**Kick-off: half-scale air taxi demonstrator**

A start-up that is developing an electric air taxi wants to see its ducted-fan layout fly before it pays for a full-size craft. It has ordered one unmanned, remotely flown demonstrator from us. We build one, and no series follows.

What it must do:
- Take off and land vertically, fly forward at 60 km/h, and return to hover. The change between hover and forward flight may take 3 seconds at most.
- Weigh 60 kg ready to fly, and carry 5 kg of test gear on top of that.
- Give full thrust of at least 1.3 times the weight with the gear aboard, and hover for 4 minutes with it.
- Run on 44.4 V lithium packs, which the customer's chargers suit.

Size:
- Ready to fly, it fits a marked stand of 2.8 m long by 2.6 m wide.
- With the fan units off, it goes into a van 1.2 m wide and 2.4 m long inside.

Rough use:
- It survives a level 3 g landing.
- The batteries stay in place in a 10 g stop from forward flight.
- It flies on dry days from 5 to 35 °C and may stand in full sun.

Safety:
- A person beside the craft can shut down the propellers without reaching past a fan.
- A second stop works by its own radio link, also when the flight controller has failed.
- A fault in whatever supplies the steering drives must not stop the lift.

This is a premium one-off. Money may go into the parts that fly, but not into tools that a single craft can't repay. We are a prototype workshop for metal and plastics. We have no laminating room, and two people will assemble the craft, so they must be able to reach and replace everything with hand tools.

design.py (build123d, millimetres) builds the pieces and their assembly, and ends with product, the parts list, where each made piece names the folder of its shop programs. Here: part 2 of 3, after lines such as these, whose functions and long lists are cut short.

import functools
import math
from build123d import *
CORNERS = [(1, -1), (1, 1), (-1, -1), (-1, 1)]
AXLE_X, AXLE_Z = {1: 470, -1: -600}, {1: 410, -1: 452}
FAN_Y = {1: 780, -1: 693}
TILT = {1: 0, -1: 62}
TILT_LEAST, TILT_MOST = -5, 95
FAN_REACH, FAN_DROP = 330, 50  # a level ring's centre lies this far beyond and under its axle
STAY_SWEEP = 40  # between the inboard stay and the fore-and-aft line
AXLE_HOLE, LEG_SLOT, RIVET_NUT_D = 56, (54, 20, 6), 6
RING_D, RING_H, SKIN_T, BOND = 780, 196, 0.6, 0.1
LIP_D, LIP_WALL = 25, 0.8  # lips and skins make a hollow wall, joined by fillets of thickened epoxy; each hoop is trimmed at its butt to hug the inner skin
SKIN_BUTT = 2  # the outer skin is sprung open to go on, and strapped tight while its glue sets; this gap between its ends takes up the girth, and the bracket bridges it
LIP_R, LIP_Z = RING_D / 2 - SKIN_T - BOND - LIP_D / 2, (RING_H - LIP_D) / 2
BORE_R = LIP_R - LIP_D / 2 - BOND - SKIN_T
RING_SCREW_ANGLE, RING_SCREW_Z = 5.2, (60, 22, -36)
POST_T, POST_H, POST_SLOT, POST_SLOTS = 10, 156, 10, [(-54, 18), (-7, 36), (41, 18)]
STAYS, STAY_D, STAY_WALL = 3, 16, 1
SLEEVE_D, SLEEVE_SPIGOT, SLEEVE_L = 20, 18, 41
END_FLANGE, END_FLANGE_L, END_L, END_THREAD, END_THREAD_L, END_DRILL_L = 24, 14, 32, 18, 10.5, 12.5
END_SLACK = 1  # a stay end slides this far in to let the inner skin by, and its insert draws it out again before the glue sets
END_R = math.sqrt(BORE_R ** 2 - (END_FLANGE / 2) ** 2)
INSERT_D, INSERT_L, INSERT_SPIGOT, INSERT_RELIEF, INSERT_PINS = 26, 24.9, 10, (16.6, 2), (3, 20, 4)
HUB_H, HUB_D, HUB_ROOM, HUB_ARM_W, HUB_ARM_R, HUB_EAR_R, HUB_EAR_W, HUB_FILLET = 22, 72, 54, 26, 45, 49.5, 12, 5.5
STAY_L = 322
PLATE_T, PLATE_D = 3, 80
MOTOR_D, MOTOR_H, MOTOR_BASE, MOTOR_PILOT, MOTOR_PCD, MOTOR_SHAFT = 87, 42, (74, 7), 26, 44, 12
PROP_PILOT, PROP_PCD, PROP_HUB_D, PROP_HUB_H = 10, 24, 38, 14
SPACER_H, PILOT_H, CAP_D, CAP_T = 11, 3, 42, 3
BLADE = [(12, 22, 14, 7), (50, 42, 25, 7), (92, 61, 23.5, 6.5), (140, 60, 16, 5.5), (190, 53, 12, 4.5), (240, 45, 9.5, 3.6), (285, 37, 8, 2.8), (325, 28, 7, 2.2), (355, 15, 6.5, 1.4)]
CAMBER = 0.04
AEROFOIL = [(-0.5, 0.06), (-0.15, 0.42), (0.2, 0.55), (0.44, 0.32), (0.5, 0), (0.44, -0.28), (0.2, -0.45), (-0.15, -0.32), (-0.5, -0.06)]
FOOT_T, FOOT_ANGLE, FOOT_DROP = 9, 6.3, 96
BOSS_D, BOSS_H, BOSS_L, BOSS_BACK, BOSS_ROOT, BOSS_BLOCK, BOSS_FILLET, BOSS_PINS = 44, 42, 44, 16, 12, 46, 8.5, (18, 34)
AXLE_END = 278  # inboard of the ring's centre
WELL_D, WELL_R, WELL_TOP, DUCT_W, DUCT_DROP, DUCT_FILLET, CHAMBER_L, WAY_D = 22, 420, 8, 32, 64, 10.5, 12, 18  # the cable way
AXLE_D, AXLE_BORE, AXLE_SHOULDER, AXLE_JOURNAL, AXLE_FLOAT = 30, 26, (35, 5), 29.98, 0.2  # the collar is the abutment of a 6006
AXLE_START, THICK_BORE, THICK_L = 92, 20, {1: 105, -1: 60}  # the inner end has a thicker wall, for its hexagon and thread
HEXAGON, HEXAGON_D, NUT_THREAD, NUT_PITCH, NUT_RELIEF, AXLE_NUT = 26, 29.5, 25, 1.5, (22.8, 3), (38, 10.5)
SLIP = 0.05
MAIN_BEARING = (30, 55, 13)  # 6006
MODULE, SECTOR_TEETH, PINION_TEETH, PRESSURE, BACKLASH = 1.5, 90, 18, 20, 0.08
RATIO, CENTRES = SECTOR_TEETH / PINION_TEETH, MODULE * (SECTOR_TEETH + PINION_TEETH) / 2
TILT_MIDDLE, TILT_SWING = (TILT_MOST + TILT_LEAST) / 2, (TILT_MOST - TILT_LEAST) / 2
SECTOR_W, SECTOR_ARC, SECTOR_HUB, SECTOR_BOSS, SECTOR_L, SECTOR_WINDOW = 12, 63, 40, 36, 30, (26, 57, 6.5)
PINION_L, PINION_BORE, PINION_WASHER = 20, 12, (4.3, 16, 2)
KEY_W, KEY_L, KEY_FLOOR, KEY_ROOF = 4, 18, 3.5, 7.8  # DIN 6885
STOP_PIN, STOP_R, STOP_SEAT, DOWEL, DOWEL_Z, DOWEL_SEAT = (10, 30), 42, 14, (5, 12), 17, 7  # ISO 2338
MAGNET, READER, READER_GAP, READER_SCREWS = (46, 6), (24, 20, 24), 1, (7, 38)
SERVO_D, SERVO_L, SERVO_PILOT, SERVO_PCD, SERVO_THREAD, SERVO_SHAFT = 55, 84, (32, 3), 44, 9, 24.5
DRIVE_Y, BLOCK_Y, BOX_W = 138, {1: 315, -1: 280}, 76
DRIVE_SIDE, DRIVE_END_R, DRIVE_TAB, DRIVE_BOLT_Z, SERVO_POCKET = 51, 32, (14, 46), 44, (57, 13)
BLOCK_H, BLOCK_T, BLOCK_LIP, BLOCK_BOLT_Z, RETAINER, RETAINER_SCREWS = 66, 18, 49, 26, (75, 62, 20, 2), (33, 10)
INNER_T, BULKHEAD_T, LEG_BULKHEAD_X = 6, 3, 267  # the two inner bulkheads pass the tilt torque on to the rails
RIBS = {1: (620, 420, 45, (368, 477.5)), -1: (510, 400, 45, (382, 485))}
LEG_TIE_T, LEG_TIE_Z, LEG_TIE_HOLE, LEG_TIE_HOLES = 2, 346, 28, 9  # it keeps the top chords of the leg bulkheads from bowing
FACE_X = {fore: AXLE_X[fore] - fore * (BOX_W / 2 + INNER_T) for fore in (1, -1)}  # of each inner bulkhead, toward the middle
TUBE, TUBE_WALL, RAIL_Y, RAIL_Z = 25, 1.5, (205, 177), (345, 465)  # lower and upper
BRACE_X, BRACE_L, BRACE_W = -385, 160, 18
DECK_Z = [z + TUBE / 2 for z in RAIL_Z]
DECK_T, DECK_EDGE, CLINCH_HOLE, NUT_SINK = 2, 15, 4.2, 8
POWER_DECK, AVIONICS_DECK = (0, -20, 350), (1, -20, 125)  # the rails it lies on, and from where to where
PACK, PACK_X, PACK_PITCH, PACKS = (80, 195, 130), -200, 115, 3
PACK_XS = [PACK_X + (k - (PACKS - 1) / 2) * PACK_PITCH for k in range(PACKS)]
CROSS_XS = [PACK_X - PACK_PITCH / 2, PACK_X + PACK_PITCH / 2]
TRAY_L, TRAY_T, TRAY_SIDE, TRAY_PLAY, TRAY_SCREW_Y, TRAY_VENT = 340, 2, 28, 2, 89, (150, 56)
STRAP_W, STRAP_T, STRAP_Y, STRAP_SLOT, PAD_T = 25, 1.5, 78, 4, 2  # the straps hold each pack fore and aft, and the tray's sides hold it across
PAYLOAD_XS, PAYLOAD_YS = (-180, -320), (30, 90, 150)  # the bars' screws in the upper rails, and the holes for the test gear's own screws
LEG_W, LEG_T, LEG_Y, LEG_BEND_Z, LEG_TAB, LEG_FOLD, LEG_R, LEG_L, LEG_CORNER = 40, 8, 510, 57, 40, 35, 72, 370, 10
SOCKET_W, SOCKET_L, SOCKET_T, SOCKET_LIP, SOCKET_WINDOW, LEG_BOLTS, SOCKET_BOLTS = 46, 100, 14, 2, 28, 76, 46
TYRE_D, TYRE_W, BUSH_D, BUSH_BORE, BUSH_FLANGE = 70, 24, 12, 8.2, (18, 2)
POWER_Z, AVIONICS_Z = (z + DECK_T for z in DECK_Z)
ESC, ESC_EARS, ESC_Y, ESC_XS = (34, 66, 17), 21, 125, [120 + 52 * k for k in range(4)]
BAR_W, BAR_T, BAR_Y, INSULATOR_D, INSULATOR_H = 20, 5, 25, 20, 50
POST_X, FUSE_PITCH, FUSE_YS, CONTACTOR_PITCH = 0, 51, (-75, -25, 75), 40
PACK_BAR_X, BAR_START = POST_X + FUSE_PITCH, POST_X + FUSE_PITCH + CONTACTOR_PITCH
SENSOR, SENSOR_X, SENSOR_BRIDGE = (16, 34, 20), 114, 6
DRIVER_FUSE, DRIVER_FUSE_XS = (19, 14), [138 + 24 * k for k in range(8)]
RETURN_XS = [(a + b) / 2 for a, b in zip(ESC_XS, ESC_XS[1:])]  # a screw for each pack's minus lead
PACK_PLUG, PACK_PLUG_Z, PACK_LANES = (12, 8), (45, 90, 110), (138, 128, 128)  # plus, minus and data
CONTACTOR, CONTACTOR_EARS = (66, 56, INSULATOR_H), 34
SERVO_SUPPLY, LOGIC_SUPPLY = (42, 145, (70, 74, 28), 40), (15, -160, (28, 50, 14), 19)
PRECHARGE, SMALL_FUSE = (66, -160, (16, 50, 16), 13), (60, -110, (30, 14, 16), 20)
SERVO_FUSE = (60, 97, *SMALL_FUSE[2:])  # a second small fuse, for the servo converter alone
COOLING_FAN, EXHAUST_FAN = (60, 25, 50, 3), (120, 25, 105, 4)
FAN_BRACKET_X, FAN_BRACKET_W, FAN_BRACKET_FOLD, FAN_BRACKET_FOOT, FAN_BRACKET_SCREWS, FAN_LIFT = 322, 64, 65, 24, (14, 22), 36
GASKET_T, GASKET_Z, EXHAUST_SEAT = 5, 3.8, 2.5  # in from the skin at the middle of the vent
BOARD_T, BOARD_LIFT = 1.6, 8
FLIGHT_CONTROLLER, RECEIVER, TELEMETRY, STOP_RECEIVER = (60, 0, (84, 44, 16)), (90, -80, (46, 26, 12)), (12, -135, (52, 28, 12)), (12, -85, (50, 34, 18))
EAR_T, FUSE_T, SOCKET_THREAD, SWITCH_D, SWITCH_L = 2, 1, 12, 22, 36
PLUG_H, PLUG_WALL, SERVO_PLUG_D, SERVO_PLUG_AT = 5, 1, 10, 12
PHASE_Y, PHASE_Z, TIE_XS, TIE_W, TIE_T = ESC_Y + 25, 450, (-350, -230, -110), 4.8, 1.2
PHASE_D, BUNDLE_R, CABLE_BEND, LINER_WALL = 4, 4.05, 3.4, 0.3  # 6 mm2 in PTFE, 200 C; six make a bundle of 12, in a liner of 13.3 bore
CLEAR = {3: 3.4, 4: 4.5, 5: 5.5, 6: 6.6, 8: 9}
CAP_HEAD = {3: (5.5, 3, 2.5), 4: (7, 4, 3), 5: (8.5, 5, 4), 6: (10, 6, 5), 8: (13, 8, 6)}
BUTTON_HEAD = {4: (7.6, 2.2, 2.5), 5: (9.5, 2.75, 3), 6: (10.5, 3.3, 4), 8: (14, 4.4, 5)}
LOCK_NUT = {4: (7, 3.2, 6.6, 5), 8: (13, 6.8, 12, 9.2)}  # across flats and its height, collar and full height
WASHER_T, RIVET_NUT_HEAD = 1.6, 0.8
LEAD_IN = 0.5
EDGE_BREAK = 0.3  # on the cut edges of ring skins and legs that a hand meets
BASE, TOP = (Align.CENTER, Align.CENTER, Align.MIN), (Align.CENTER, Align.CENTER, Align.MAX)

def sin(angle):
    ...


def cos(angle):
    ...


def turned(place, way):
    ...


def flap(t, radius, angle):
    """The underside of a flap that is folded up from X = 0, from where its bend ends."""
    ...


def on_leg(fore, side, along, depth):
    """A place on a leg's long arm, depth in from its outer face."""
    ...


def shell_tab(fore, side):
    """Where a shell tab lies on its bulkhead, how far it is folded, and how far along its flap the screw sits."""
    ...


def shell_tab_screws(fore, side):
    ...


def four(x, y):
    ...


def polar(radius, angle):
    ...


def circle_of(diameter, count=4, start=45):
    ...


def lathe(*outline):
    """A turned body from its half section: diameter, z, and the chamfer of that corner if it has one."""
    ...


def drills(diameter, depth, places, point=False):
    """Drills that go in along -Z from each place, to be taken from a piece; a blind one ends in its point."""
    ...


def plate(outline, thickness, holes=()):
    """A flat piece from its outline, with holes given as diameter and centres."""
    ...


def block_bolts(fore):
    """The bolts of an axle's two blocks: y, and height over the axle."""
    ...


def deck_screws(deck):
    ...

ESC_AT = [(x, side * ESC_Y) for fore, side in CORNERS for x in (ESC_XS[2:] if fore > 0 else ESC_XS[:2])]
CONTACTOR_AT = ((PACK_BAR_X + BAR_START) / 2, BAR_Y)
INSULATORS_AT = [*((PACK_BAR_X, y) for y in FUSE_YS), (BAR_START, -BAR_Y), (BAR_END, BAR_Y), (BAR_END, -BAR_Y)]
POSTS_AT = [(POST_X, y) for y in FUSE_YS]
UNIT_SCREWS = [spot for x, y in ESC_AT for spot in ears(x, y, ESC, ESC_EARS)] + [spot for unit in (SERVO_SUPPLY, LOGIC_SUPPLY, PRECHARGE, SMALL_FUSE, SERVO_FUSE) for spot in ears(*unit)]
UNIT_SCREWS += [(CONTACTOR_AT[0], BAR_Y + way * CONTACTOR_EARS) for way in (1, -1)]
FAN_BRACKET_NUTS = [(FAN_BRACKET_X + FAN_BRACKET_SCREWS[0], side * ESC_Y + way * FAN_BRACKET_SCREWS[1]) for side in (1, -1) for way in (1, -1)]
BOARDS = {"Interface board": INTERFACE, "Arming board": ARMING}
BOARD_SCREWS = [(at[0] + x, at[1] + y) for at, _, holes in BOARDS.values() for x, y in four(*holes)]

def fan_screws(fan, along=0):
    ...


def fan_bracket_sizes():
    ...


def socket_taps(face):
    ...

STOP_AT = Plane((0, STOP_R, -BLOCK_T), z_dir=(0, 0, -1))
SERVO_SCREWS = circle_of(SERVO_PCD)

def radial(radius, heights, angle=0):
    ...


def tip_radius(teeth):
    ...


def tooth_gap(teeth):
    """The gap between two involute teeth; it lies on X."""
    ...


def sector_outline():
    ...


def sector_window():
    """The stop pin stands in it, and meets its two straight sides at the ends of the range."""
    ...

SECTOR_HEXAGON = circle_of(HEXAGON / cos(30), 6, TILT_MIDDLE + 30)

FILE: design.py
def make_sector():
    """Drawn from its middle plane; it is turned over for the starboard side."""
    outline, window, gap, pitch = sector_outline(), sector_window(), tooth_gap(SECTOR_TEETH), 360 / SECTOR_TEETH
    gaps = math.ceil(SECTOR_ARC / pitch)
    with BuildPart() as sector:
        with BuildSketch():
            add(outline)
            add(window, mode=Mode.SUBTRACT)
            with PolarLocations(0, 2 * gaps + 1, -gaps * pitch, 2 * gaps * pitch, endpoint=True):
                add(gap, mode=Mode.SUBTRACT)
        extrude(amount=SECTOR_W / 2, both=True)
        Cylinder(SECTOR_BOSS / 2, SECTOR_L)
        with BuildSketch():
            Polygon(*SECTOR_HEXAGON, align=None)
        extrude(amount=SECTOR_L, both=True, mode=Mode.SUBTRACT)
    return sector.part


def make_pinion():
    gap, tip = tooth_gap(PINION_TEETH), 2 * tip_radius(PINION_TEETH)
    blank = lathe((PINION_BORE, 0, LEAD_IN), (tip, 0, LEAD_IN), (tip, PINION_L, LEAD_IN), (PINION_BORE, PINION_L, LEAD_IN))
    with BuildPart() as pinion:
        add(blank)
        with BuildSketch():
            with PolarLocations(0, PINION_TEETH):
                add(gap)
            Rectangle(KEY_ROOF, KEY_W, align=(Align.MIN, Align.CENTER))
        extrude(amount=PINION_L, mode=Mode.SUBTRACT)
    return pinion.part


# Along an axle from its inner end: the seat of the sector, which stands just off the inner bearing, and where the hexagon begins and the thread ends.
PIN_HOLE = 6.1
SECTOR_SEAT = DRIVE_Y + BLOCK_T / 2 - MAIN_BEARING[2] - AXLE_FLOAT - AXLE_START
HEXAGON_START, INNER_JOURNAL = SECTOR_SEAT - SECTOR_L + 1, SECTOR_SEAT + MAIN_BEARING[2] + 1
THREAD_END = HEXAGON_START - NUT_RELIEF[1]


def axle_sizes(fore):
    """From an axle's inner end: its shoulder, which stands just off the outer bearing, its length, and the length of its thick wall."""
    return BLOCK_Y[fore] + BLOCK_T / 2 + AXLE_FLOAT - AXLE_START, FAN_Y[fore] - AXLE_END - AXLE_START, THICK_L[fore]


def axle_pins(length):
    return radial(AXLE_D / 2, [length - pin for pin in BOSS_PINS])


def axle(shoulder, length, thick):
    journal, (collar, width), shaft = shoulder - MAIN_BEARING[2] - 1, AXLE_SHOULDER, AXLE_D - SLIP
    blank = lathe((THICK_BORE, 0, LEAD_IN), (NUT_THREAD, 0, 1), (NUT_THREAD, THREAD_END), (NUT_RELIEF[0], THREAD_END), (NUT_RELIEF[0], HEXAGON_START),
                  (HEXAGON_D, HEXAGON_START, LEAD_IN), (HEXAGON_D, SECTOR_SEAT - 1), (AXLE_JOURNAL, SECTOR_SEAT), (AXLE_JOURNAL, INNER_JOURNAL), (shaft, INNER_JOURNAL + 1),
                  (shaft, journal - 1), (AXLE_JOURNAL, journal), (AXLE_JOURNAL, shoulder), (collar, shoulder), (collar, shoulder + width), (shaft, shoulder + width),
                  (shaft, length, LEAD_IN), (AXLE_BORE, length), (AXLE_BORE, thick), (THICK_BORE, thick))
    holes = drills(PIN_HOLE, AXLE_D / 4, axle_pins(length))
    with BuildPart() as tube:
        add(blank)
        with BuildSketch():
            Circle(AXLE_D)
            RegularPolygon((HEXAGON - SLIP) / 2, 6, major_radius=False, rotation=30, mode=Mode.SUBTRACT)
        extrude(amount=SECTOR_SEAT, mode=Mode.SUBTRACT)
        add(holes, mode=Mode.SUBTRACT)
    return tube.part


def make_front_axle():
    return axle(*axle_sizes(1))


def make_rear_axle():
    return axle(*axle_sizes(-1))


# ---- Fan. A bracket is drawn from the axle's end, with Y inboard along the axle; hand is 1 or -1.
FOOT_R = RING_D / 2 + SLIP


def bracket_ring(hand, angle=0):
    """The ring's own frame as its bracket sees it, turned from the inboard stay by angle."""
    return Pos(-hand * FAN_REACH, -AXLE_END, -FAN_DROP) * Rot(0, 0, 90 - hand * (90 - STAY_SWEEP) + angle)


def foot_outline():
    with BuildSketch() as foot:
        with BuildLine():
            inner = ThreePointArc([polar(FOOT_R, way * FOOT_ANGLE) for way in (-1, 0, 1)])
            outer = ThreePointArc([polar(FOOT_R + FOOT_T, way * FOOT_ANGLE) for way in (-1, 0, 1)])
            Line(inner @ 0, outer @ 0)
            Line(inner @ 1, outer @ 1)
        make_face()
    return foot.sketch


def bracket_outlines(hand):
    """The bracket's three tiers: the foot on the ring, the foot with the cable duct, and both with the axle's block."""
    ring, foot = Pos(0, 0, FAN_DROP) * bracket_ring(hand), foot_outline()
    with BuildSketch() as duct:
        add(foot)
        with Locations((WELL_R, 0)):
            Circle(DUCT_W / 2)
            Rectangle(WELL_R - FOOT_R - FOOT_T / 2, DUCT_W, align=(Align.MAX, Align.CENTER))
        fillet(duct.vertices().sort_by_distance((FOOT_R + FOOT_T, 0, 0))[:2], DUCT_FILLET)
    with BuildSketch() as head:
        add(ring * duct.sketch)
        with Locations((0, (BOSS_ROOT - BOSS_BACK) / 2)):
            Rectangle(BOSS_BLOCK, BOSS_ROOT + BOSS_BACK)
        fillet([head.vertices().sort_by_distance(near)[0] for near in ((-hand * BOSS_BLOCK / 2, 0, 0), (hand * BOSS_BLOCK / 4, -BOSS_BACK, 0))], BOSS_FILLET)
    return ring * foot, ring * duct.sketch, head.sketch


def ring_screw_seats(radius, ring=Location()):
    return [ring * seat.location for way in (1, -1) for seat in radial(radius, RING_SCREW_Z, way * RING_SCREW_ANGLE)]


def bracket_well(hand):
    return bracket_ring(hand) * Pos(WELL_R, 0, FAN_DROP - DUCT_DROP) * Rot(180, 0, 0)


def bracket_way(hand):
    return bracket_ring(hand) * Pos(FOOT_R - 1, 0, 0) * Rot(0, -90, 0) * Rot(0, 0, 45)


BRACKET_PINS = [Pos(0, y, BOSS_H / 2) for y in BOSS_PINS]


def bracket(hand):
    foot, duct, head = bracket_outlines(hand)
    bore = lathe((0, -CHAMBER_L), (AXLE_BORE, -CHAMBER_L), (AXLE_BORE, 0), (AXLE_D, 0), (AXLE_D, BOSS_L - LEAD_IN), (AXLE_D + 2 * LEAD_IN, BOSS_L), (0, BOSS_L))
    holes = drills(WELL_D, DUCT_DROP + WELL_TOP, [bracket_well(hand)], point=True) + drills(WAY_D, WELL_R - FOOT_R, [bracket_way(hand)])
    holes += drills(5, FOOT_T + 2, ring_screw_seats(FOOT_R + FOOT_T + 1, bracket_ring(hand))) + drills(6, BOSS_H / 2, BRACKET_PINS)
    with BuildPart() as part:
        for outline, drop in ((foot, FOOT_DROP), (duct, DUCT_DROP), (head, BOSS_H / 2)):
            extrude(Pos(0, 0, -drop) * outline, drop + BOSS_H / 2)
        with BuildSketch(Plane.XZ.offset(-BOSS_L)):
            Circle(BOSS_D / 2)
            Rectangle(BOSS_D, BOSS_H, mode=Mode.INTERSECT)
        extrude(amount=BOSS_L - BOSS_ROOT)
        with Locations(Rot(-90, 0, 0)):
            add(bore, mode=Mode.SUBTRACT)
        add(holes, mode=Mode.SUBTRACT)
    return part.part


def make_bracket():
    return bracket(1)


def make_mirrored_bracket():
    return bracket(-1)


STAY_ANGLES = [k * 360 / STAYS for k in range(STAYS)]
RING_SCREW_HOLES = [(way * RING_SCREW_ANGLE, z) for way in (1, -1) for z in RING_SCREW_Z]
# A ring's skins: inside radius, holes as diameter, angle and height, the gap between its ends, and the radius of its open face. The inner one is welded shut.
INNER_SKIN = (BORE_R, [(CLEAR[5], *at) for at in RING_SCREW_HOLES] + [(END_THREAD + 0.4, angle, 0) for angle in STAY_ANGLES], 0, BORE_R)
OUTER_SKIN = (RING_D / 2 - SKIN_T, [(CLEAR[5] + SKIN_BUTT, *at) for at in RING_SCREW_HOLES] + [(WAY_D, 0, 0)], SKIN_BUTT, RING_D / 2)


def ring_skin(radius, holes, butt, open_r):
    tools = [tool for diameter, angle, z in holes for tool in drills(diameter, 4, radial(radius + 2, [z], angle))]
    with BuildPart() as skin:
        with BuildSketch():
            Circle(radius + SKIN_T)
            Circle(radius, mode=Mode.SUBTRACT)
            if butt:
                Rectangle(RING_D, butt, align=(Align.MIN, Align.CENTER), mode=Mode.SUBTRACT)
        extrude(amount=LIP_Z, both=True)
        chamfer(skin.edges().filter_by(GeomType.CIRCLE).filter_by(lambda edge: abs(edge.radius - open_r) < SLIP), EDGE_BREAK)
        add(tools, mode=Mode.SUBTRACT)
    return skin.part


def make_inner_skin():
    return ring_skin(*INNER_SKIN)


def make_outer_skin():
    return ring_skin(*OUTER_SKIN)


def make_ring_lip():
    with BuildPart() as lip:
        Torus(LIP_R, LIP_D / 2)
        Torus(LIP_R, LIP_D / 2 - LIP_WALL, mode=Mode.SUBTRACT)
    return lip.part


def post_outline():
    with BuildSketch() as outline:
        Rectangle(LIP_D, POST_H)
        with GridLocations(1, 2 * LIP_Z, 1, 2):
            Circle(LIP_D / 2 + BOND, mode=Mode.SUBTRACT)
        for z, length in POST_SLOTS:
            with Locations((0, z)):
                SlotOverall(length, POST_SLOT, rotation=90, mode=Mode.SUBTRACT)
    return outline.sketch


POST_HOLES = [Plane((LIP_D / 2, z, POST_T / 2), z_dir=(1, 0, 0)) for z in RING_SCREW_Z]


def make_ring_post():
    outline, holes = post_outline(), drills(CLEAR[5], LIP_D, POST_HOLES)
    with BuildPart() as post:
        extrude(outline, POST_T)
        add(holes, mode=Mode.SUBTRACT)
    return post.part


STAY_BORE, STAY_SEAT, STAY_START = STAY_D - 2 * STAY_WALL, STAY_D + 0.1, HUB_ROOM / 2
END_SHOULDER = round(END_R - STAY_START - STAY_L - END_SLACK - BOND, 1)
INSERT_HOLES = [Plane((x, y, INSERT_L)) for x, y in circle_of(INSERT_PINS[1], 2, 0)]


def make_ring_insert():
    """It screws into a stay end through the inner skin, and keeps the two skins apart."""
    relief, width = INSERT_RELIEF
    blank = lathe((STAY_BORE, -INSERT_SPIGOT), (END_THREAD, -INSERT_SPIGOT, 0.8), (END_THREAD, -width), (relief, -width), (relief, 0), (INSERT_D, 0),
                  (INSERT_D, INSERT_L, LEAD_IN), (STAY_BORE, INSERT_L, LEAD_IN))
    holes = drills(INSERT_PINS[0], INSERT_PINS[2], INSERT_HOLES, point=True)
    with BuildPart() as insert:
        add(blank)
        add(holes, mode=Mode.SUBTRACT)
    return insert.part


def make_stay_end():
    return lathe((END_THREAD, 0), (END_FLANGE, 0), (END_FLANGE, END_FLANGE_L, 1), (SLEEVE_D, END_FLANGE_L), (SLEEVE_D, END_L, LEAD_IN), (STAY_SEAT, END_L, LEAD_IN),
                 (STAY_SEAT, END_SHOULDER), (STAY_BORE, END_SHOULDER), (STAY_BORE, END_DRILL_L), (END_THREAD - 1, END_DRILL_L), (END_THREAD - 1, END_THREAD_L), (END_THREAD, END_THREAD_L))


def make_stay():
    return lathe((STAY_BORE, 0), (STAY_D, 0), (STAY_D, STAY_L), (STAY_BORE, STAY_L))


SPIGOT_IN_HUB = HUB_ARM_R - STAY_START


def make_stay_sleeve():
    return lathe((STAY_SEAT, 0), (SLEEVE_SPIGOT - SLIP, 0, 0.3), (SLEEVE_SPIGOT - SLIP, SPIGOT_IN_HUB), (SLEEVE_D, SPIGOT_IN_HUB), (SLEEVE_D, SLEEVE_L, LEAD_IN), (STAY_SEAT, SLEEVE_L, LEAD_IN))


HUB_EARS = circle_of(2 * HUB_EAR_R, STAYS, 180 / STAYS)


def eared(diameter, arms):
    """A disc with an ear between each two stays, and an arm for each stay if it is the hub."""
    with BuildSketch() as outline:
        Circle(diameter / 2)
        with PolarLocations(HUB_EAR_R / 2, STAYS, 180 / STAYS):
            SlotCenterToCenter(HUB_EAR_R, HUB_EAR_W)
        if arms:
            with PolarLocations(HUB_ARM_R / 2, STAYS):
                Rectangle(HUB_ARM_R, HUB_ARM_W)
        fillet([v for v in outline.vertices() if abs(math.hypot(v.X, v.Y) - diameter / 2) < 0.01 and abs(v.Y) > 0.01], HUB_FILLET)
    return outline.sketch


def make_hub():
    outline = eared(HUB_D, True)
    bores = drills(SLEEVE_SPIGOT, HUB_ARM_R / 2, [seat for angle in STAY_ANGLES for seat in radial(HUB_ARM_R, [0], angle)])
    with BuildPart() as hub:
        extrude(outline, HUB_H / 2, both=True)
        Hole(HUB_ROOM / 2)
        with Locations(*HUB_EARS):
            Hole(2)
        add(bores, mode=Mode.SUBTRACT)
    return hub.part


MOTOR_SCREWS, PROP_SCREWS = circle_of(MOTOR_PCD), circle_of(PROP_PCD)


def make_motor_plate():
    return plate(eared(PLATE_D, False), PLATE_T, [(MOTOR_PILOT + 0.3, [(0, 0)]), (CLEAR[4], HUB_EARS + MOTOR_SCREWS)])


def make_propeller_spacer():
    blank = lathe((PROP_PILOT + 0.1, 0), (PROP_HUB_D, 0, LEAD_IN), (PROP_HUB_D, SPACER_H, LEAD_IN), (PROP_PILOT - SLIP, SPACER_H), (PROP_PILOT - SLIP, SPACER_H + PILOT_H, LEAD_IN),
                  (0, SPACER_H + PILOT_H), (0, PILOT_H + 1), (PROP_PILOT + 0.1, PILOT_H + 1))
    with BuildPart() as spacer:
        add(blank)
        with Locations(*PROP_SCREWS):
            Hole(CLEAR[4] / 2)
    return spacer.part


def make_propeller_cap():
    with BuildSketch() as outline:
        Circle(CAP_D / 2)
    return plate(outline.sketch, CAP_T, [(CLEAR[4], PROP_SCREWS), (PROP_PILOT, [(0, 0)])])


# ---- Bought parts, to their outside sizes
def make_motor_stator():
    base, high = MOTOR_BASE
    body = lathe((0, -2), (MOTOR_PILOT, -2), (MOTOR_PILOT, 0), (base, 0, 1), (base, high), (MOTOR_D - 10, high + 1), (MOTOR_D - 10, MOTOR_H - 12),
                 (MOTOR_SHAFT + 0.06, MOTOR_H - 12), (MOTOR_SHAFT + 0.06, 2), (0, 2))
    with BuildPart() as stator:
        add(body)
        with Locations(*MOTOR_SCREWS):
            Cylinder(2, high, align=BASE, mode=Mode.SUBTRACT)
    return stator.part


def make_motor_bell():
    low, roof = MOTOR_BASE[1] + 1, MOTOR_H - 11.5
    body = lathe((0, 2.5), (MOTOR_SHAFT, 2.5), (MOTOR_SHAFT, roof), (PROP_HUB_D, roof), (PROP_HUB_D + 8, MOTOR_H - 4), (MOTOR_D - 8, MOTOR_H - 6), (MOTOR_D - 8, low), (MOTOR_D, low),
                 (MOTOR_D, MOTOR_H - 4, 1.5), (PROP_HUB_D + 4, MOTOR_H), (PROP_PILOT, MOTOR_H), (PROP_PILOT, MOTOR_H + PILOT_H, LEAD_IN), (0, MOTOR_H + PILOT_H))
    with BuildPart() as bell:
        add(body)
        with BuildSketch(Plane.XY.offset(MOTOR_H)):
            with PolarLocations(MOTOR_D * 0.36, 6):
                SlotOverall(22, 11, rotation=90)
            with Locations(*PROP_SCREWS):
                Circle(2)
        extrude(amount=-10, mode=Mode.SUBTRACT)
    return bell.part


def propeller(turn):
    """Three blades; turn is 1 if it runs anticlockwise, seen from above."""
    with BuildPart() as blade:
        for radius, chord, angle, thickness in BLADE:
            with BuildSketch(Plane((radius, 0, 0), x_dir=(0, turn * cos(angle), sin(angle)), z_dir=(turn, 0, 0))):
                with BuildLine():
                    skin = Spline([(chord * x, thickness * y + chord * CAMBER * (0.5 - 4 * x * x)) for x, y in AEROFOIL])
                    Line(skin @ 1, skin @ 0)
                make_face()
        loft()
    with BuildPart() as whole:
        Cylinder(PROP_HUB_D / 2, PROP_HUB_H)
        with PolarLocations(0, 3):
            add(blade.part)
        Hole(PROP_PILOT / 2)
        with Locations(*PROP_SCREWS):
            Hole(2.1)
    return whole.part


def make_left_propeller():
    return propeller(1)


def make_right_propeller():
    return propeller(-1)


def bearing_split(size):
    return size[0] + 0.32 * (size[1] - size[0])


def make_inner_ring(size):
    return lathe((size[0], 0), (bearing_split(size), 0), (bearing_split(size), size[2]), (size[0], size[2]))


def make_outer_ring(size):
    return lathe((bearing_split(size) + 0.3, 0), (size[1], 0, 0.3), (size[1], size[2], 0.3), (bearing_split(size) + 0.3, size[2]))


SERVO_COLLAR = BLOCK_T - SERVO_POCKET[1]  # the pinion's seat lies flush with the drive block


def make_servo_case():
    pilot, high = SERVO_PILOT
    body = lathe((PINION_WASHER[1] + 0.1, -high), (pilot - SLIP, -high, LEAD_IN), (pilot - SLIP, 0), (SERVO_D, 0, LEAD_IN), (SERVO_D, SERVO_L, 2), (0, SERVO_L), (0, 20), (PINION_WASHER[1] + 0.1, 20))
    with BuildPart() as case:
        add(body)
        with Locations(*SERVO_SCREWS):
            Cylinder(2, SERVO_THREAD, align=BASE, mode=Mode.SUBTRACT)
        with Locations(*[(0, way * SERVO_PLUG_AT, SERVO_L) for way in (1, -1)]):
            Hole(SERVO_PLUG_D / 2, PLUG_H)
    return case.part


def make_servo_shaft():
    shaft, collar = PINION_BORE - 0.02, PINION_WASHER[1]
    body = lathe((4, -SERVO_SHAFT), (shaft, -SERVO_SHAFT, LEAD_IN), (shaft, -SERVO_COLLAR), (collar, -SERVO_COLLAR), (collar, 19.9), (0, 19.9), (0, SERVO_THREAD - SERVO_SHAFT),
                 (4, SERVO_THREAD - SERVO_SHAFT))
    with BuildPart() as keyed:
        add(body)
        with BuildSketch(Plane((KEY_FLOOR, 0, -(SERVO_COLLAR + SERVO_SHAFT) / 2), x_dir=(0, 0, 1), z_dir=(1, 0, 0))):
            SlotOverall(KEY_L, KEY_W)
        extrude(amount=KEY_W)
    return keyed.part


def make_dowel(diameter, length):
    return lathe((0, 0), (diameter, 0, diameter / 10), (diameter, length, diameter / 10), (0, length))


def make_axle_nut():
    outside, high = AXLE_NUT
    body = lathe((NUT_THREAD, 0), (outside, 0, 2), (outside, high - 3), (outside - 5, high - 3), (outside - 5, high, 1), (NUT_THREAD, high))
    with BuildPart() as nut:
        add(body)
        with PolarLocations(outside / 2, 4):
            Box(4, 5, high, align=BASE, mode=Mode.SUBTRACT)
    return nut.part


def make_ring(bore, outside, thickness):
    return lathe((bore, 0), (outside, 0), (outside, thickness), (bore, thickness))


READER_Y = MAGNET[0] / 2 + READER_GAP + READER[1] / 2


def make_read_head():
    with BuildPart() as head:
        Box(*READER, align=TOP)
        fillet(head.edges().filter_by(Axis.Z), 2)
        with Locations(*[(way * READER_SCREWS[0], READER_Y - READER_SCREWS[1]) for way in (1, -1)]):
            Hole(CLEAR[3] / 2)
    return head.part


def make_case(size, half=0, fins=0, plugs=()):
    """A boxed unit, with an ear at each end if it is screwed down."""
    with BuildPart() as case:
        Box(*size, align=BASE)
        fillet(case.edges().filter_by(Axis.Z), 3)
        if fins:
            with Locations((0, 0, size[2])), GridLocations(1, 4, 1, fins):
                Box(size[0], 2, 4, align=TOP, mode=Mode.SUBTRACT)
        for x, y, length, width in plugs:
            with BuildSketch(Plane((x, y, size[2] - 4))):
                Rectangle(length + 2 * PLUG_WALL, width + 2 * PLUG_WALL)
            extrude(amount=PLUG_H + 4)
            with BuildSketch(Plane((x, y, size[2]))) as socket:
                Rectangle(length, width)
                chamfer(socket.vertices().group_by(Axis.X)[0].sort_by(Axis.Y)[0], 1.5)
            extrude(amount=PLUG_H, mode=Mode.SUBTRACT)
        if half:
            with BuildSketch():
                SlotCenterToCenter(2 * half, 8)
                with GridLocations(2 * half, 1, 2, 1):
                    Circle(CLEAR[3] / 2, mode=Mode.SUBTRACT)
            extrude(amount=EAR_T)
    return case.part


def make_battery_pack():
    case, (diameter, length) = make_case(PACK), PACK_PLUG
    with BuildPart() as pack:
        add(case)
        with BuildSketch(Plane.XZ.offset(PACK[1] / 2)):
            with Locations(*[(0, z) for z in PACK_PLUG_Z]):
                Circle(diameter / 2)
                Circle(diameter / 2 - PLUG_WALL, mode=Mode.SUBTRACT)
        extrude(amount=length)
    return pack.part


def make_contactor():
    length, width, high = CONTACTOR
    case = make_case((width, length, high - 4), CONTACTOR_EARS)
    with BuildPart() as contactor:
        add(case, rotation=(0, 0, 90))
        with Locations((0, 0, high)), GridLocations(CONTACTOR_PITCH, 1, 2, 1):
            Cylinder(BAR_W / 2, 4, align=TOP)
            Hole(4, SOCKET_THREAD)
    return contactor.part


def make_insulator(high):
    with BuildPart() as insulator:
        with BuildSketch():
            RegularPolygon(INSULATOR_D / 2, 6)
        extrude(amount=high)
        with Locations((0, 0, SOCKET_THREAD / 2), (0, 0, high - SOCKET_THREAD / 2)):
            Cylinder(3, SOCKET_THREAD, mode=Mode.SUBTRACT)
    return insulator.part


def make_fuse():
    with BuildPart() as fuse:
        with BuildSketch():
            RectangleRounded(FUSE_PITCH + 17, 16, 3)
            with GridLocations(FUSE_PITCH, 1, 2, 1):
                Circle(CLEAR[6] / 2, mode=Mode.SUBTRACT)
        extrude(amount=FUSE_T)
        Box(29, 19, 10)
    return fuse.part


def make_current_sensor():
    """It straddles the plus bar, and takes the voltage through its screw."""
    with BuildPart() as sensor:
        with Locations((0, 0, SENSOR_BRIDGE)):
            Box(*SENSOR, align=TOP)
        fillet(sensor.edges().filter_by(Axis.Z), 2)
        Box(SENSOR[0], BAR_W + 1, SENSOR[2], align=TOP, mode=Mode.SUBTRACT)
        Hole(CLEAR[3] / 2)
    return sensor.part


def fan_frame(fan):
    size, _, _, screw = fan
    with BuildSketch() as frame:
        RectangleRounded(size, size, 4)
        Circle(0.475 * size, mode=Mode.SUBTRACT)
        with Locations(*fan_screws(fan)):
            Circle(CLEAR[screw] / 2, mode=Mode.SUBTRACT)
    return frame.sketch


def make_fan(fan):
    """It blows toward its struts, along -Z; its blades are left out"""
    size, thickness, *_ = fan
    frame = fan_frame(fan)
    with BuildPart() as unit:
        extrude(frame, thickness)
        Cylinder(size / 5, thickness - 2, align=BASE)
        for angle in (45, -45):
            Box(size, 3, 3, rotation=(0, 0, angle), align=BASE)
    return unit.part


def make_fan_gasket():
    return plate(fan_frame(EXHAUST_FAN), GASKET_T)


def make_key_switch():
    body = lathe((0, -SWITCH_L), (SWITCH_D, -SWITCH_L), (SWITCH_D, 0), (29, 0), (29, 8, 1), (0, 8))
    with BuildPart() as switch:
        add(body)
        Box(2.5, 20, 28, align=BASE)
    return switch.part


def make_stop_button():
    return lathe((0, -SWITCH_L), (SWITCH_D, -SWITCH_L), (SWITCH_D, 0), (29, 0), (29, 10), (18, 10), (18, 16), (40, 16), (40, 26, 4), (0, 26))


def make_switch_nut():
    return lathe((SWITCH_D, 0), (SWITCH_D + 6, 0), (SWITCH_D + 6, 4), (SWITCH_D, 4))


def make_strap():
    """It is threaded through two slots of the tray, and goes over the pack from front to rear."""
    with BuildPart() as strap:
        with BuildSketch(Plane.XZ):
            with Locations((0, -TRAY_T)):
                inside = Rectangle(PACK[0], TRAY_T + PAD_T + PACK[2], align=(Align.CENTER, Align.MIN))
            offset(amount=STRAP_T)
            add(inside, mode=Mode.SUBTRACT)
        extrude(amount=STRAP_W / 2, both=True)
    return strap.part


def make_cable_tie():
    """It hangs the phase wires of a rear fan from the upper rail."""
    with BuildSketch() as both:
        RectangleRounded(TUBE, TUBE, 2 * TUBE_WALL)
        with Locations((PHASE_Y - RAIL_Y[1], PHASE_Z - RAIL_Z[1])):
            Circle(BUNDLE_R + PHASE_D / 2 + BOND)
    with BuildPart() as tie:
        with BuildSketch(Plane.YZ):
            inside = make_hull(both.edges())
            offset(amount=TIE_T)
            add(inside, mode=Mode.SUBTRACT)
        extrude(amount=TIE_W / 2, both=True)
    return tie.part


def make_board_spacer():
    with BuildPart() as spacer:
        with BuildSketch():
            RegularPolygon(2.75, 6, major_radius=False)
        extrude(amount=BOARD_LIFT)
        Cylinder(1.5, 5, align=TOP)
        with Locations((0, 0, BOARD_LIFT)):
            Hole(1.5, 6)
    return spacer.part


def make_wheel():
    with BuildPart() as wheel:
        Cylinder(TYRE_D / 2, TYRE_W, align=BASE)
        fillet(wheel.edges().filter_by(GeomType.CIRCLE), TYRE_W / 3)
        Hole(BUSH_D / 2 + 0.05)
    return wheel.part


def make_rivet_nut():
    return lathe((4, -10), (RIVET_NUT_D, -10, LEAD_IN), (RIVET_NUT_D, 0), (9, 0), (9, RIVET_NUT_HEAD), (4, RIVET_NUT_HEAD))


def make_frame_nut():
    return lathe((4, -10), (RIVET_NUT_D, -10, LEAD_IN), (RIVET_NUT_D, (RIVET_NUT_D - NUT_SINK) / 2), (NUT_SINK, 0), (4, 0))


def make_clinch_nut():
    return lathe((3, -0.9), (CLINCH_HOLE, -0.9), (CLINCH_HOLE, 0), (6.3, 0), (6.3, 1.5), (3, 1.5))


def make_well_plug():
    return lathe((0, 1), (WELL_D + 3, 1), (WELL_D + 3, 0), (WELL_D - BOND, 0), (WELL_D - BOND, -5, LEAD_IN), (WELL_D - 3, -5), (WELL_D - 3, 0), (0, 0))


def make_stay_liner():
    """It keeps the phase wires off the edges between hub and bracket."""
    outside = STAY_BORE - BOND
    return lathe((outside - 2 * LINER_WALL, STAY_START - 1), (outside, STAY_START - 1), (outside, FOOT_R + FOOT_T), (outside - 2 * LINER_WALL, FOOT_R + FOOT_T))


def make_axle_bush():
    return lathe((THICK_BORE - 3, -2, 1), (NUT_THREAD - 2, -2), (NUT_THREAD - 2, 0), (THICK_BORE - BOND, 0), (THICK_BORE - BOND, 3.5), (THICK_BORE - 3, 3.5))


def socketed(body, top, key, depth):
    with BuildPart() as screw:
        add(body)
        with BuildSketch(Plane.XY.offset(top)):
            RegularPolygon(key / 2, 6, major_radius=False)
        extrude(amount=-depth, mode=Mode.SUBTRACT)
    return screw.part


def make_cap_screw(size, length):
    head, high, key = CAP_HEAD[size]
    return socketed(lathe((0, -length), (size, -length, 0.1 * size), (size, 0), (head, 0), (head, high, 0.1 * size), (0, high)), high, key, 0.55 * high)


def make_button_screw(size, length):
    head, high, key = BUTTON_HEAD[size]
    body = lathe((0, -length), (size, -length, 0.1 * size), (size, 0), (head, 0), (head, 0.15 * high), (0.88 * head, 0.45 * high), (0.68 * head, 0.78 * high), (1.25 * key, high), (0, high))
    return socketed(body, high, key, 0.6 * high)


def make_lock_nut(size):
    flats, body, collar, high = LOCK_NUT[size]
    with BuildPart() as nut:
        with BuildSketch():
            RegularPolygon(flats / 2, 6, major_radius=False)
        extrude(amount=body)
        Cylinder(collar / 2, high, align=BASE)
        Hole(size / 2)
    return nut.part


# ---- Where every copy goes, on which body, and in what order
PLACES, BODIES, ORDER, JOINS, JOINTS, COUPLES, STOP_LIST, DRIVES, CABLES = {}, {"frame": []}, [], [], [], [], [], [], []
UP, DOWN, FLIP = Vector(0, 0, 1), Vector(0, 0, -1), Rot(180, 0, 0)
NAME = {(1, -1): "front right", (1, 1): "front left", (-1, -1): "rear right", (-1, 1): "rear left"}
END = {1: "Front", -1: "Rear"}


def copies(piece, places, body="frame"):
    """New copies of a piece; gives their names."""
    done = PLACES.setdefault(piece, [])
    names = [f"{piece}-{len(done) + k + 1}" for k in range(len(places))]
    done += [place.location if isinstance(place, Plane) else place for place in places]
    BODIES.setdefault(body, []).extend(names)
    return names


def step(steps, names, way, travel, **more):
    steps.append({"put": names, "from": way, "travel": travel, **more})


def fit(steps, piece, place, way, travel, body="frame", joins=(), **more):
    """One copy, put in from way and joined to the copies that joins names."""
    name, = copies(piece, [place], body)
    step(steps, [name], way, travel, **more)
    JOINS.extend([name, other, how] for other, how in joins)
    return name


def screw_in(steps, piece, places, body="frame", travel=None):
    """Screws come in along their own axes; those that point the same way share a step."""
    names, ways = copies(piece, places, body), {}
    for name, place in zip(names, PLACES[piece][-len(names):]):
        ways.setdefault(tuple(round(v, 5) for v in turned(place, UP)), []).append(name)
    for way, same in ways.items():
        step(steps, same, way, travel or float(piece.rpartition("x")[2]) + 2)
    return names


def bearing(steps, number, place, way, travel, inner_body, outer_body="frame"):
    rings = copies(f"Inner ring {number}", [place], inner_body) + copies(f"Outer ring {number}", [place], outer_body)
    step(steps, rings, way, travel)
    return rings


def group(steps, name, inner, way, travel, **more):
    steps.append({"group": name, "steps": inner})
    step(steps, ["@" + name], way, travel, **more)


def hinge(name, on, place, **more):
    JOINTS.append({"name": name, "type": "hinge", "on": on, "moves": name, "at": place.position, "axis": turned(place, UP), **more})


def spots(points, z):
    return [Pos(x, y, z) for x, y in points]


def bulkhead_place(x):
    return Plane((x, 0, 0), x_dir=(0, 1, 0), z_dir=(1, 0, 0)).location


def fixed_frame(fore, side, y):
    """On an axle, y from the middle: Z outboard, Y up."""
    return Plane((AXLE_X[fore], side * y, AXLE_Z[fore]), x_dir=(-side, 0, 0), z_dir=(0, side, 0)).location


def axle_frame(fore, side, y):
    """The same, turned with the fan: X along its thrust."""
    return fixed_frame(fore, side, y) * Rot(0, 0, 90 + side * TILT[fore])


def gear_frame(fore, side, y):
    """The same as the fixed frame, with Y toward the pinion: over a front axle, and under a rear one."""
    return fixed_frame(fore, side, y) * Rot(0, 0, 90 - fore * 90)


def bracket_frame(fore, side):
    return Pos(AXLE_X[fore], side * (FAN_Y[fore] - AXLE_END), AXLE_Z[fore]) * Rot(0, TILT[fore], 0) * Rot(0, 0, 90 + side * 90)


def ring_frame(fore, side):
    return bracket_frame(fore, side) * bracket_ring(fore * side)


def build_frame():
    """Tubes, braces, ribs, leg bulkheads and inner bulkheads are TIG welded in a jig."""
    front = fit(ORDER, "Front bulkhead", bulkhead_place(FACE_X[1]), UP, 0)
    rails = [fit(ORDER, piece, Pos(FACE_X[-1], side * y, z), (-1, 0, 0), 30, joins=[(front, "weld")])
             for piece, y, z in zip(("Lower rail", "Upper rail"), RAIL_Y, RAIL_Z) for side in (1, -1)]
    crosses = [fit(ORDER, "Cross tube", Pos(x, TUBE / 2 - RAIL_Y[0], RAIL_Z[0]) * Rot(0, 0, 90), DOWN, 40, joins=[(rail, "weld") for rail in rails[:2]]) for x in CROSS_XS]
    first = fit(ORDER, "Leg bulkhead", bulkhead_place(LEG_BULKHEAD_X), DOWN, 100, joins=[(rail, "weld") for rail in rails[:2]])
    rear = fit(ORDER, "Rear bulkhead", bulkhead_place(FACE_X[-1] - INNER_T), (-1, 0, 0), 30, joins=[(rail, "weld") for rail in rails])
    for fore, bulkhead in ((1, front), (-1, rear)):
        for z in RIBS[fore][-1]:
            welds = [bulkhead, *rails[2:]] if z == DECK_Z[1] else [bulkhead]
            fit(ORDER, f"{END[fore]} rib", Pos(FACE_X[fore], 0, z) * Rot(0, 0, fore * 90), (-fore, 0, 0), 30, joins=[(other, "weld") for other in welds])
    for side, pair in ((1, rails[::2]), (-1, rails[1::2])):
        brace = Plane((BRACE_X, side * (RAIL_Y[1] + TUBE / 2), sum(RAIL_Z) / 2), x_dir=(1, 0, 0), z_dir=(0, side, 0))
        fit(ORDER, "Side brace", brace, UP, 170, joins=[(rail, "weld") for rail in pair])
    for corner in CORNERS:
        fit(ORDER, "Leg socket", socket_place(*corner), (-corner[0], 0, 0), 30)
        bolt_socket(*corner, 1)
    # The front sockets space the second leg bulkhead while it is welded.
    second = fit(ORDER, "Leg bulkhead", bulkhead_place(LEG_BULKHEAD_X - SOCKET_W - BULKHEAD_T), DOWN, 100, joins=[(rail, "weld") for rail in rails[:2]])
    fit(ORDER, "Leg tie", Pos(LEG_BULKHEAD_X - SOCKET_W / 2, 0, LEG_TIE_Z), UP, 30, joins=[(first, "weld"), (second, "weld")])
    for side in (1, -1):
        bolt_socket(1, side, -1)
    seats = [(rails[2 * deck[0] + (y < 0)], x, y, DECK_Z[deck[0]]) for deck in (POWER_DECK, AVIONICS_DECK) for x, y in deck_screws(deck)]
    seats += [(rails[2 + (side < 0)], x, side * RAIL_Y[1], DECK_Z[1]) for x in PAYLOAD_XS for side in (1, -1)]
    for tube, *at in seats + [(tube, x, side * TRAY_SCREW_Y, DECK_Z[0]) for tube, x in zip(crosses, CROSS_XS) for side in (1, -1)]:
        fit(ORDER, "Frame nut M4", Pos(*at), UP, 12, joins=[(tube, "crimp")])  # rivet nuts are drawn before they are set
    for fore, side in CORNERS:
        fit(ORDER, f"{END[fore]} shell tab", shell_tab(fore, side)[0], (-fore, 0, 0), 30)
        screw_in(ORDER, "Button screw M4x10", shell_tab_screws(fore, side))

def bolt_socket(fore, side, face):
    screw_in(ORDER, "Cap screw M6x16", [socket_place(fore, side) * tap.offset(BULKHEAD_T if fore > 0 else INNER_T).location for tap in socket_taps(face)])


def socket_place(fore, side):
    seat = on_leg(fore, side, LEG_L - SOCKET_L / 2, LEG_T)
    out = turned(seat, DOWN)
    return Plane(seat.position, x_dir=Vector(fore, 0, 0).cross(out), z_dir=out).location


def servo_frame(fore, side):
    return gear_frame(fore, side, DRIVE_Y + BLOCK_T / 2 - SERVO_POCKET[1]) * Pos(0, CENTRES)


def build_block(piece, fore, side, y):
    """A block with its bearing, and with its dowels on the side of the inner bulkhead; gives its steps and its name."""
    steps, block, outboard = [], gear_frame(fore, side, y + BLOCK_T / 2), Vector(0, side, 0)
    name = fit(steps, piece, block, UP, 0)
    for way in (1, -1):
        dowel = Plane((FACE_X[fore], side * y, AXLE_Z[fore] + way * DOWEL_Z), z_dir=(fore, 0, 0))
        fit(steps, "Dowel", dowel, (-fore, 0, 0), 10, joins=[(name, "press")])
    bearing(steps, 6006, block * Pos(0, 0, -MAIN_BEARING[2]), outboard, 20, f"{NAME[fore, side]} tilt")
    fit(steps, "Retainer", block, outboard, 10)
    screw_in(steps, "Cap screw M3x10", [block * spot for spot in spots(four(*RETAINER_SCREWS), RETAINER[3])])
    return steps, name


def build_drive(fore, side):
    corner, outboard, outward = NAME[fore, side], Vector(0, side, 0), Vector(fore, 0, 0)
    fan, gear, block, servo = f"{corner} tilt", f"{corner} pinion", gear_frame(fore, side, DRIVE_Y + BLOCK_T / 2), servo_frame(fore, side)
    shaft = servo * Rot(0, 0, 180 / PINION_TEETH - 90 - RATIO * side * (TILT[fore] - TILT_MIDDLE))
    steps, name = build_block("Drive block", fore, side, DRIVE_Y)
    fit(steps, "Stop pin", block * STOP_AT.offset(-STOP_SEAT).location, -outboard, 20, joins=[(name, "press")])
    unit = copies("Servo case", [servo]) + copies("Servo shaft", [shaft], gear)
    step(steps, unit, outboard, 45)
    screw_in(steps, "Button screw M4x12", [servo * spot * FLIP for spot in spots(SERVO_SCREWS, -SERVO_COLLAR)])
    pinion = shaft * Pos(0, 0, -SERVO_COLLAR - PINION_L)
    fit(steps, "Pinion", pinion, -outboard, 25, gear)
    fit(steps, "Pinion washer", pinion * FLIP, -outboard, 10, gear)
    screw_in(steps, "Cap screw M4x10", [pinion * FLIP * Pos(0, 0, PINION_WASHER[2])], gear)
    fit(steps, "Read head", block * Pos(0, -READER_Y, -BLOCK_T), -outboard, 20)
    screw_in(steps, "Cap screw M3x30", [block * Pos(way * READER_SCREWS[0], -READER_SCREWS[1], -BLOCK_T - READER[2]) * FLIP for way in (1, -1)])
    group(ORDER, f"{corner} drive", steps, outward, 90)
    group(ORDER, f"{corner} bearing", build_block("Bearing block", fore, side, BLOCK_Y[fore])[0], outward, 20)
    bolt_blocks(fore, side, -fore)
    JOINTS.append({"name": fan, "type": "hinge", "on": "frame", "moves": fan, "at": block.position, "axis": (0, 1, 0),
                   "range": [TILT_LEAST - TILT[fore], TILT_MOST - TILT[fore]]})
    JOINTS.append({"name": gear, "type": "hinge", "on": "frame", "moves": gear, "at": servo.position, "axis": (0, 1, 0)})
    DRIVES.append({"joint": fan, "by": unit, "rated": 48, "peak": 97, "speed": 48, "brake": True})  # 5 to 1 at 97 per cent; hover asks 40 N m, full thrust 89


def bolt_blocks(fore, side, way):
    """The bolts of an axle's two blocks, on their front side or their rear."""
    plate_t, bolt = (BULKHEAD_T, "Cap screw M5x12") if way == fore else (INNER_T, "Cap screw M5x16")
    screw_in(ORDER, bolt, [Plane((AXLE_X[fore] + way * (BOX_W / 2 + plate_t), side * y, AXLE_Z[fore] + z), z_dir=(way, 0, 0)) for y, z in block_bolts(fore)], travel=70)


def close_box(fore):
    fit(ORDER, "Nose bulkhead" if fore > 0 else "Tail bulkhead", bulkhead_place(AXLE_X[fore] + fore * (BOX_W + BULKHEAD_T) / 2 - BULKHEAD_T / 2), (fore, 0, 0), 20)
    for side in (1, -1):
        bolt_blocks(fore, side, fore)


def lock_fan(fore, side):
    """The sector slides onto the axle's hexagon and into mesh, and the nut clamps it against its seat; undone, they free the fan."""
    corner, steps, inboard, number = NAME[fore, side], [], Vector(0, -side, 0), CORNERS.index((fore, side)) + 1
    fan, middle = f"{corner} tilt", gear_frame(fore, side, AXLE_START + SECTOR_SEAT - SECTOR_L / 2) * Rot(0, 0, 90 + side * (TILT[fore] - TILT_MIDDLE))
    sector = fit(steps, "Sector", middle if side > 0 else middle * FLIP, inboard, 0, fan)
    fit(steps, "Magnet ring", middle * Pos(0, 0, -SECTOR_W / 2) * FLIP, inboard, 15, fan, [(sector, "glue")])
    way_in = [inboard * 50, (0, 0, -fore * 9), (120 if fore > 0 else 170, 0, 0), (0, 0, 400)]  # through the gear window that lies ahead of the axle
    ORDER.extend([{"group": f"{corner} sector", "steps": steps}, {"put": [f"@{corner} sector"], "path": way_in}])
    fit(ORDER, "Axle nut", middle * Pos(0, 0, -SECTOR_L / 2) * FLIP, inboard, 20, fan)
    COUPLES.append({"follows": f"{corner} pinion", "drive": fan, "ratio": -RATIO, "between": [f"Pinion-{number}", sector]})
    STOP_LIST.extend({"joint": fan, "at": limit - TILT[fore], "between": [sector, f"Stop pin-{number}"]} for limit in (TILT_LEAST, TILT_MOST))


BAR_Z = POWER_Z + INSULATOR_H
BAR_TOP = BAR_Z + BAR_T
PACK_Z = DECK_Z[0] + TRAY_T
BOARD_Z = AVIONICS_Z + BOARD_LIFT
AVIONICS = {"Flight controller": FLIGHT_CONTROLLER, "Receiver": RECEIVER, "Telemetry radio": TELEMETRY, "Stop receiver": STOP_RECEIVER}
UNITS = {"Servo converter": SERVO_SUPPLY, "Logic converter": LOGIC_SUPPLY, "Precharge resistor": PRECHARGE, "Small fuse": SMALL_FUSE}


def clinch(steps, deck, points, z):
    nuts = copies("Clinch nut M3", [spot * FLIP for spot in spots(points, z)])
    step(steps, nuts, DOWN, 5)
    JOINS.extend([nut, deck, "press"] for nut in nuts)


def build_cooling_fan(side):
    steps, foot = [], Pos(FAN_BRACKET_X, side * ESC_Y, POWER_Z) * Rot(0, 0, 180)
    face, screws = foot * flap(DECK_T, DECK_T, FAN_BRACKET_FOLD).location, fan_screws(COOLING_FAN, FAN_LIFT)
    name = fit(steps, "Fan bracket", foot, UP, 0)
    nuts = copies("Clinch nut M3", [face * spot * FLIP for spot in spots(screws, 0)])
    step(steps, nuts, turned(face, DOWN), 5)
    JOINS.extend([nut, name, "press"] for nut in nuts)
    group(ORDER, f"fan bracket {side}", steps, UP, 100)
    screw_in(ORDER, "Cap screw M3x6", [foot * Pos(-x, y, DECK_T) for x, y, _ in fan_bracket_sizes()[-2][1]])
    fit(ORDER, "Cooling fan", face * Pos(FAN_LIFT, 0, DECK_T), turned(face, UP), 30)
    screw_in(ORDER, "Cap screw M3x30", [face * spot for spot in spots(screws, DECK_T + COOLING_FAN[1])])


def build_electrics():
    steps = []
    clinch(steps, fit(steps, "Power deck", Pos(0, 0, DECK_Z[0]), UP, 0), UNIT_SCREWS + FAN_BRACKET_NUTS, DECK_Z[0])
    step(steps, copies("Insulator", spots(INSULATORS_AT, POWER_Z)) + copies("Terminal post", spots(POSTS_AT, POWER_Z)), UP, 10)
    screw_in(steps, "Cap screw M6x10", [spot * FLIP for spot in spots(INSULATORS_AT + POSTS_AT, DECK_Z[0])])
    units = copies("Speed controller", spots(ESC_AT, POWER_Z)) + copies("Contactor", spots([CONTACTOR_AT], POWER_Z)) + copies("Small fuse", spots([SERVO_FUSE[:2]], POWER_Z))
    step(steps, units + [copies(piece, [Pos(x, y, POWER_Z)])[0] for piece, (x, y, *_) in UNITS.items()], UP, 60)
    screw_in(steps, "Cap screw M3x6", spots(UNIT_SCREWS, POWER_Z + EAR_T))
    bars = copies("Bus bar", [Pos(BAR_START, BAR_Y, BAR_Z)]) + copies("Return bar", [Pos(BAR_START, -BAR_Y, BAR_Z)])
    step(steps, bars + copies("Pack bar", [Pos(PACK_BAR_X, FUSE_YS[0], BAR_Z) * Rot(0, 0, 90)]), UP, 10)
    screw_in(steps, "Cap screw M8x16", spots([(PACK_BAR_X, BAR_Y), (BAR_START, BAR_Y)], BAR_TOP))
    screw_in(steps, "Cap screw M6x12", spots(INSULATORS_AT[len(FUSE_YS):], BAR_TOP))
    screw_in(steps, "Cap screw M5x6", spots([(x, -BAR_Y) for x in ESC_XS + RETURN_XS], BAR_TOP))
    fit(steps, "Current sensor", Pos(SENSOR_X, BAR_Y, BAR_TOP), UP, 20)
    screw_in(steps, "Cap screw M3x12", [Pos(SENSOR_X, BAR_Y, BAR_TOP + SENSOR_BRIDGE)])
    step(steps, copies("Driver fuse", [Pos(x, BAR_Y, BAR_TOP) for x in DRIVER_FUSE_XS]), UP, 10)
    screw_in(steps, "Cap screw M5x20", [Pos(x, BAR_Y, BAR_TOP + DRIVER_FUSE[1]) for x in DRIVER_FUSE_XS])
    step(steps, copies("Pack fuse", spots([(POST_X + FUSE_PITCH / 2, y) for y in FUSE_YS], BAR_TOP)), UP, 12)
    screw_in(steps, "Cap screw M6x10", spots(POSTS_AT, BAR_TOP + FUSE_T))
    screw_in(steps, "Cap screw M6x16", spots([(PACK_BAR_X, y) for y in FUSE_YS], BAR_TOP + FUSE_T))
    ORDER.extend([{"group": "power deck", "steps": steps}, {"put": ["@power deck"], "path": [[0, 0, 12], [-170, 0, 0], [0, 480, 0]]}])
    screw_in(ORDER, "Button screw M4x10", spots(deck_screws(POWER_DECK), POWER_Z))
    for side in (1, -1):
        build_cooling_fan(side)
    fit(ORDER, "Battery tray", Pos(PACK_X, 0, DECK_Z[0]), UP, 150)
    screw_in(ORDER, "Button screw M4x10", spots([(x, side * TRAY_SCREW_Y) for x in CROSS_XS for side in (1, -1)], PACK_Z))
    for x in PACK_XS:
        fit(ORDER, "Battery pad", Pos(x, 0, PACK_Z), UP, 40, joins=[("Battery tray-1", "glue")])

    steps = []
    deck = fit(steps, "Avionics deck", Pos(0, 0, DECK_Z[1]), UP, 0)
    clinch(steps, deck, BOARD_SCREWS, DECK_Z[1])
    step(steps, copies("Board spacer", spots(BOARD_SCREWS, AVIONICS_Z)), UP, 10)
    for piece, (at, *_) in BOARDS.items():
        fit(steps, piece, Pos(*at, BOARD_Z), UP, 10)
    screw_in(steps, "Cap screw M3x6", spots(BOARD_SCREWS, BOARD_Z + BOARD_T))
    for piece, (x, y, _) in AVIONICS.items():
        fit(steps, piece, Pos(x, y, AVIONICS_Z), UP, 30, joins=[(deck, "glue")])  # on self-adhesive foam, which is left out
    group(ORDER, "avionics deck", steps, UP, 60)
    screw_in(ORDER, "Button screw M4x10", spots(deck_screws(AVIONICS_DECK), AVIONICS_Z))
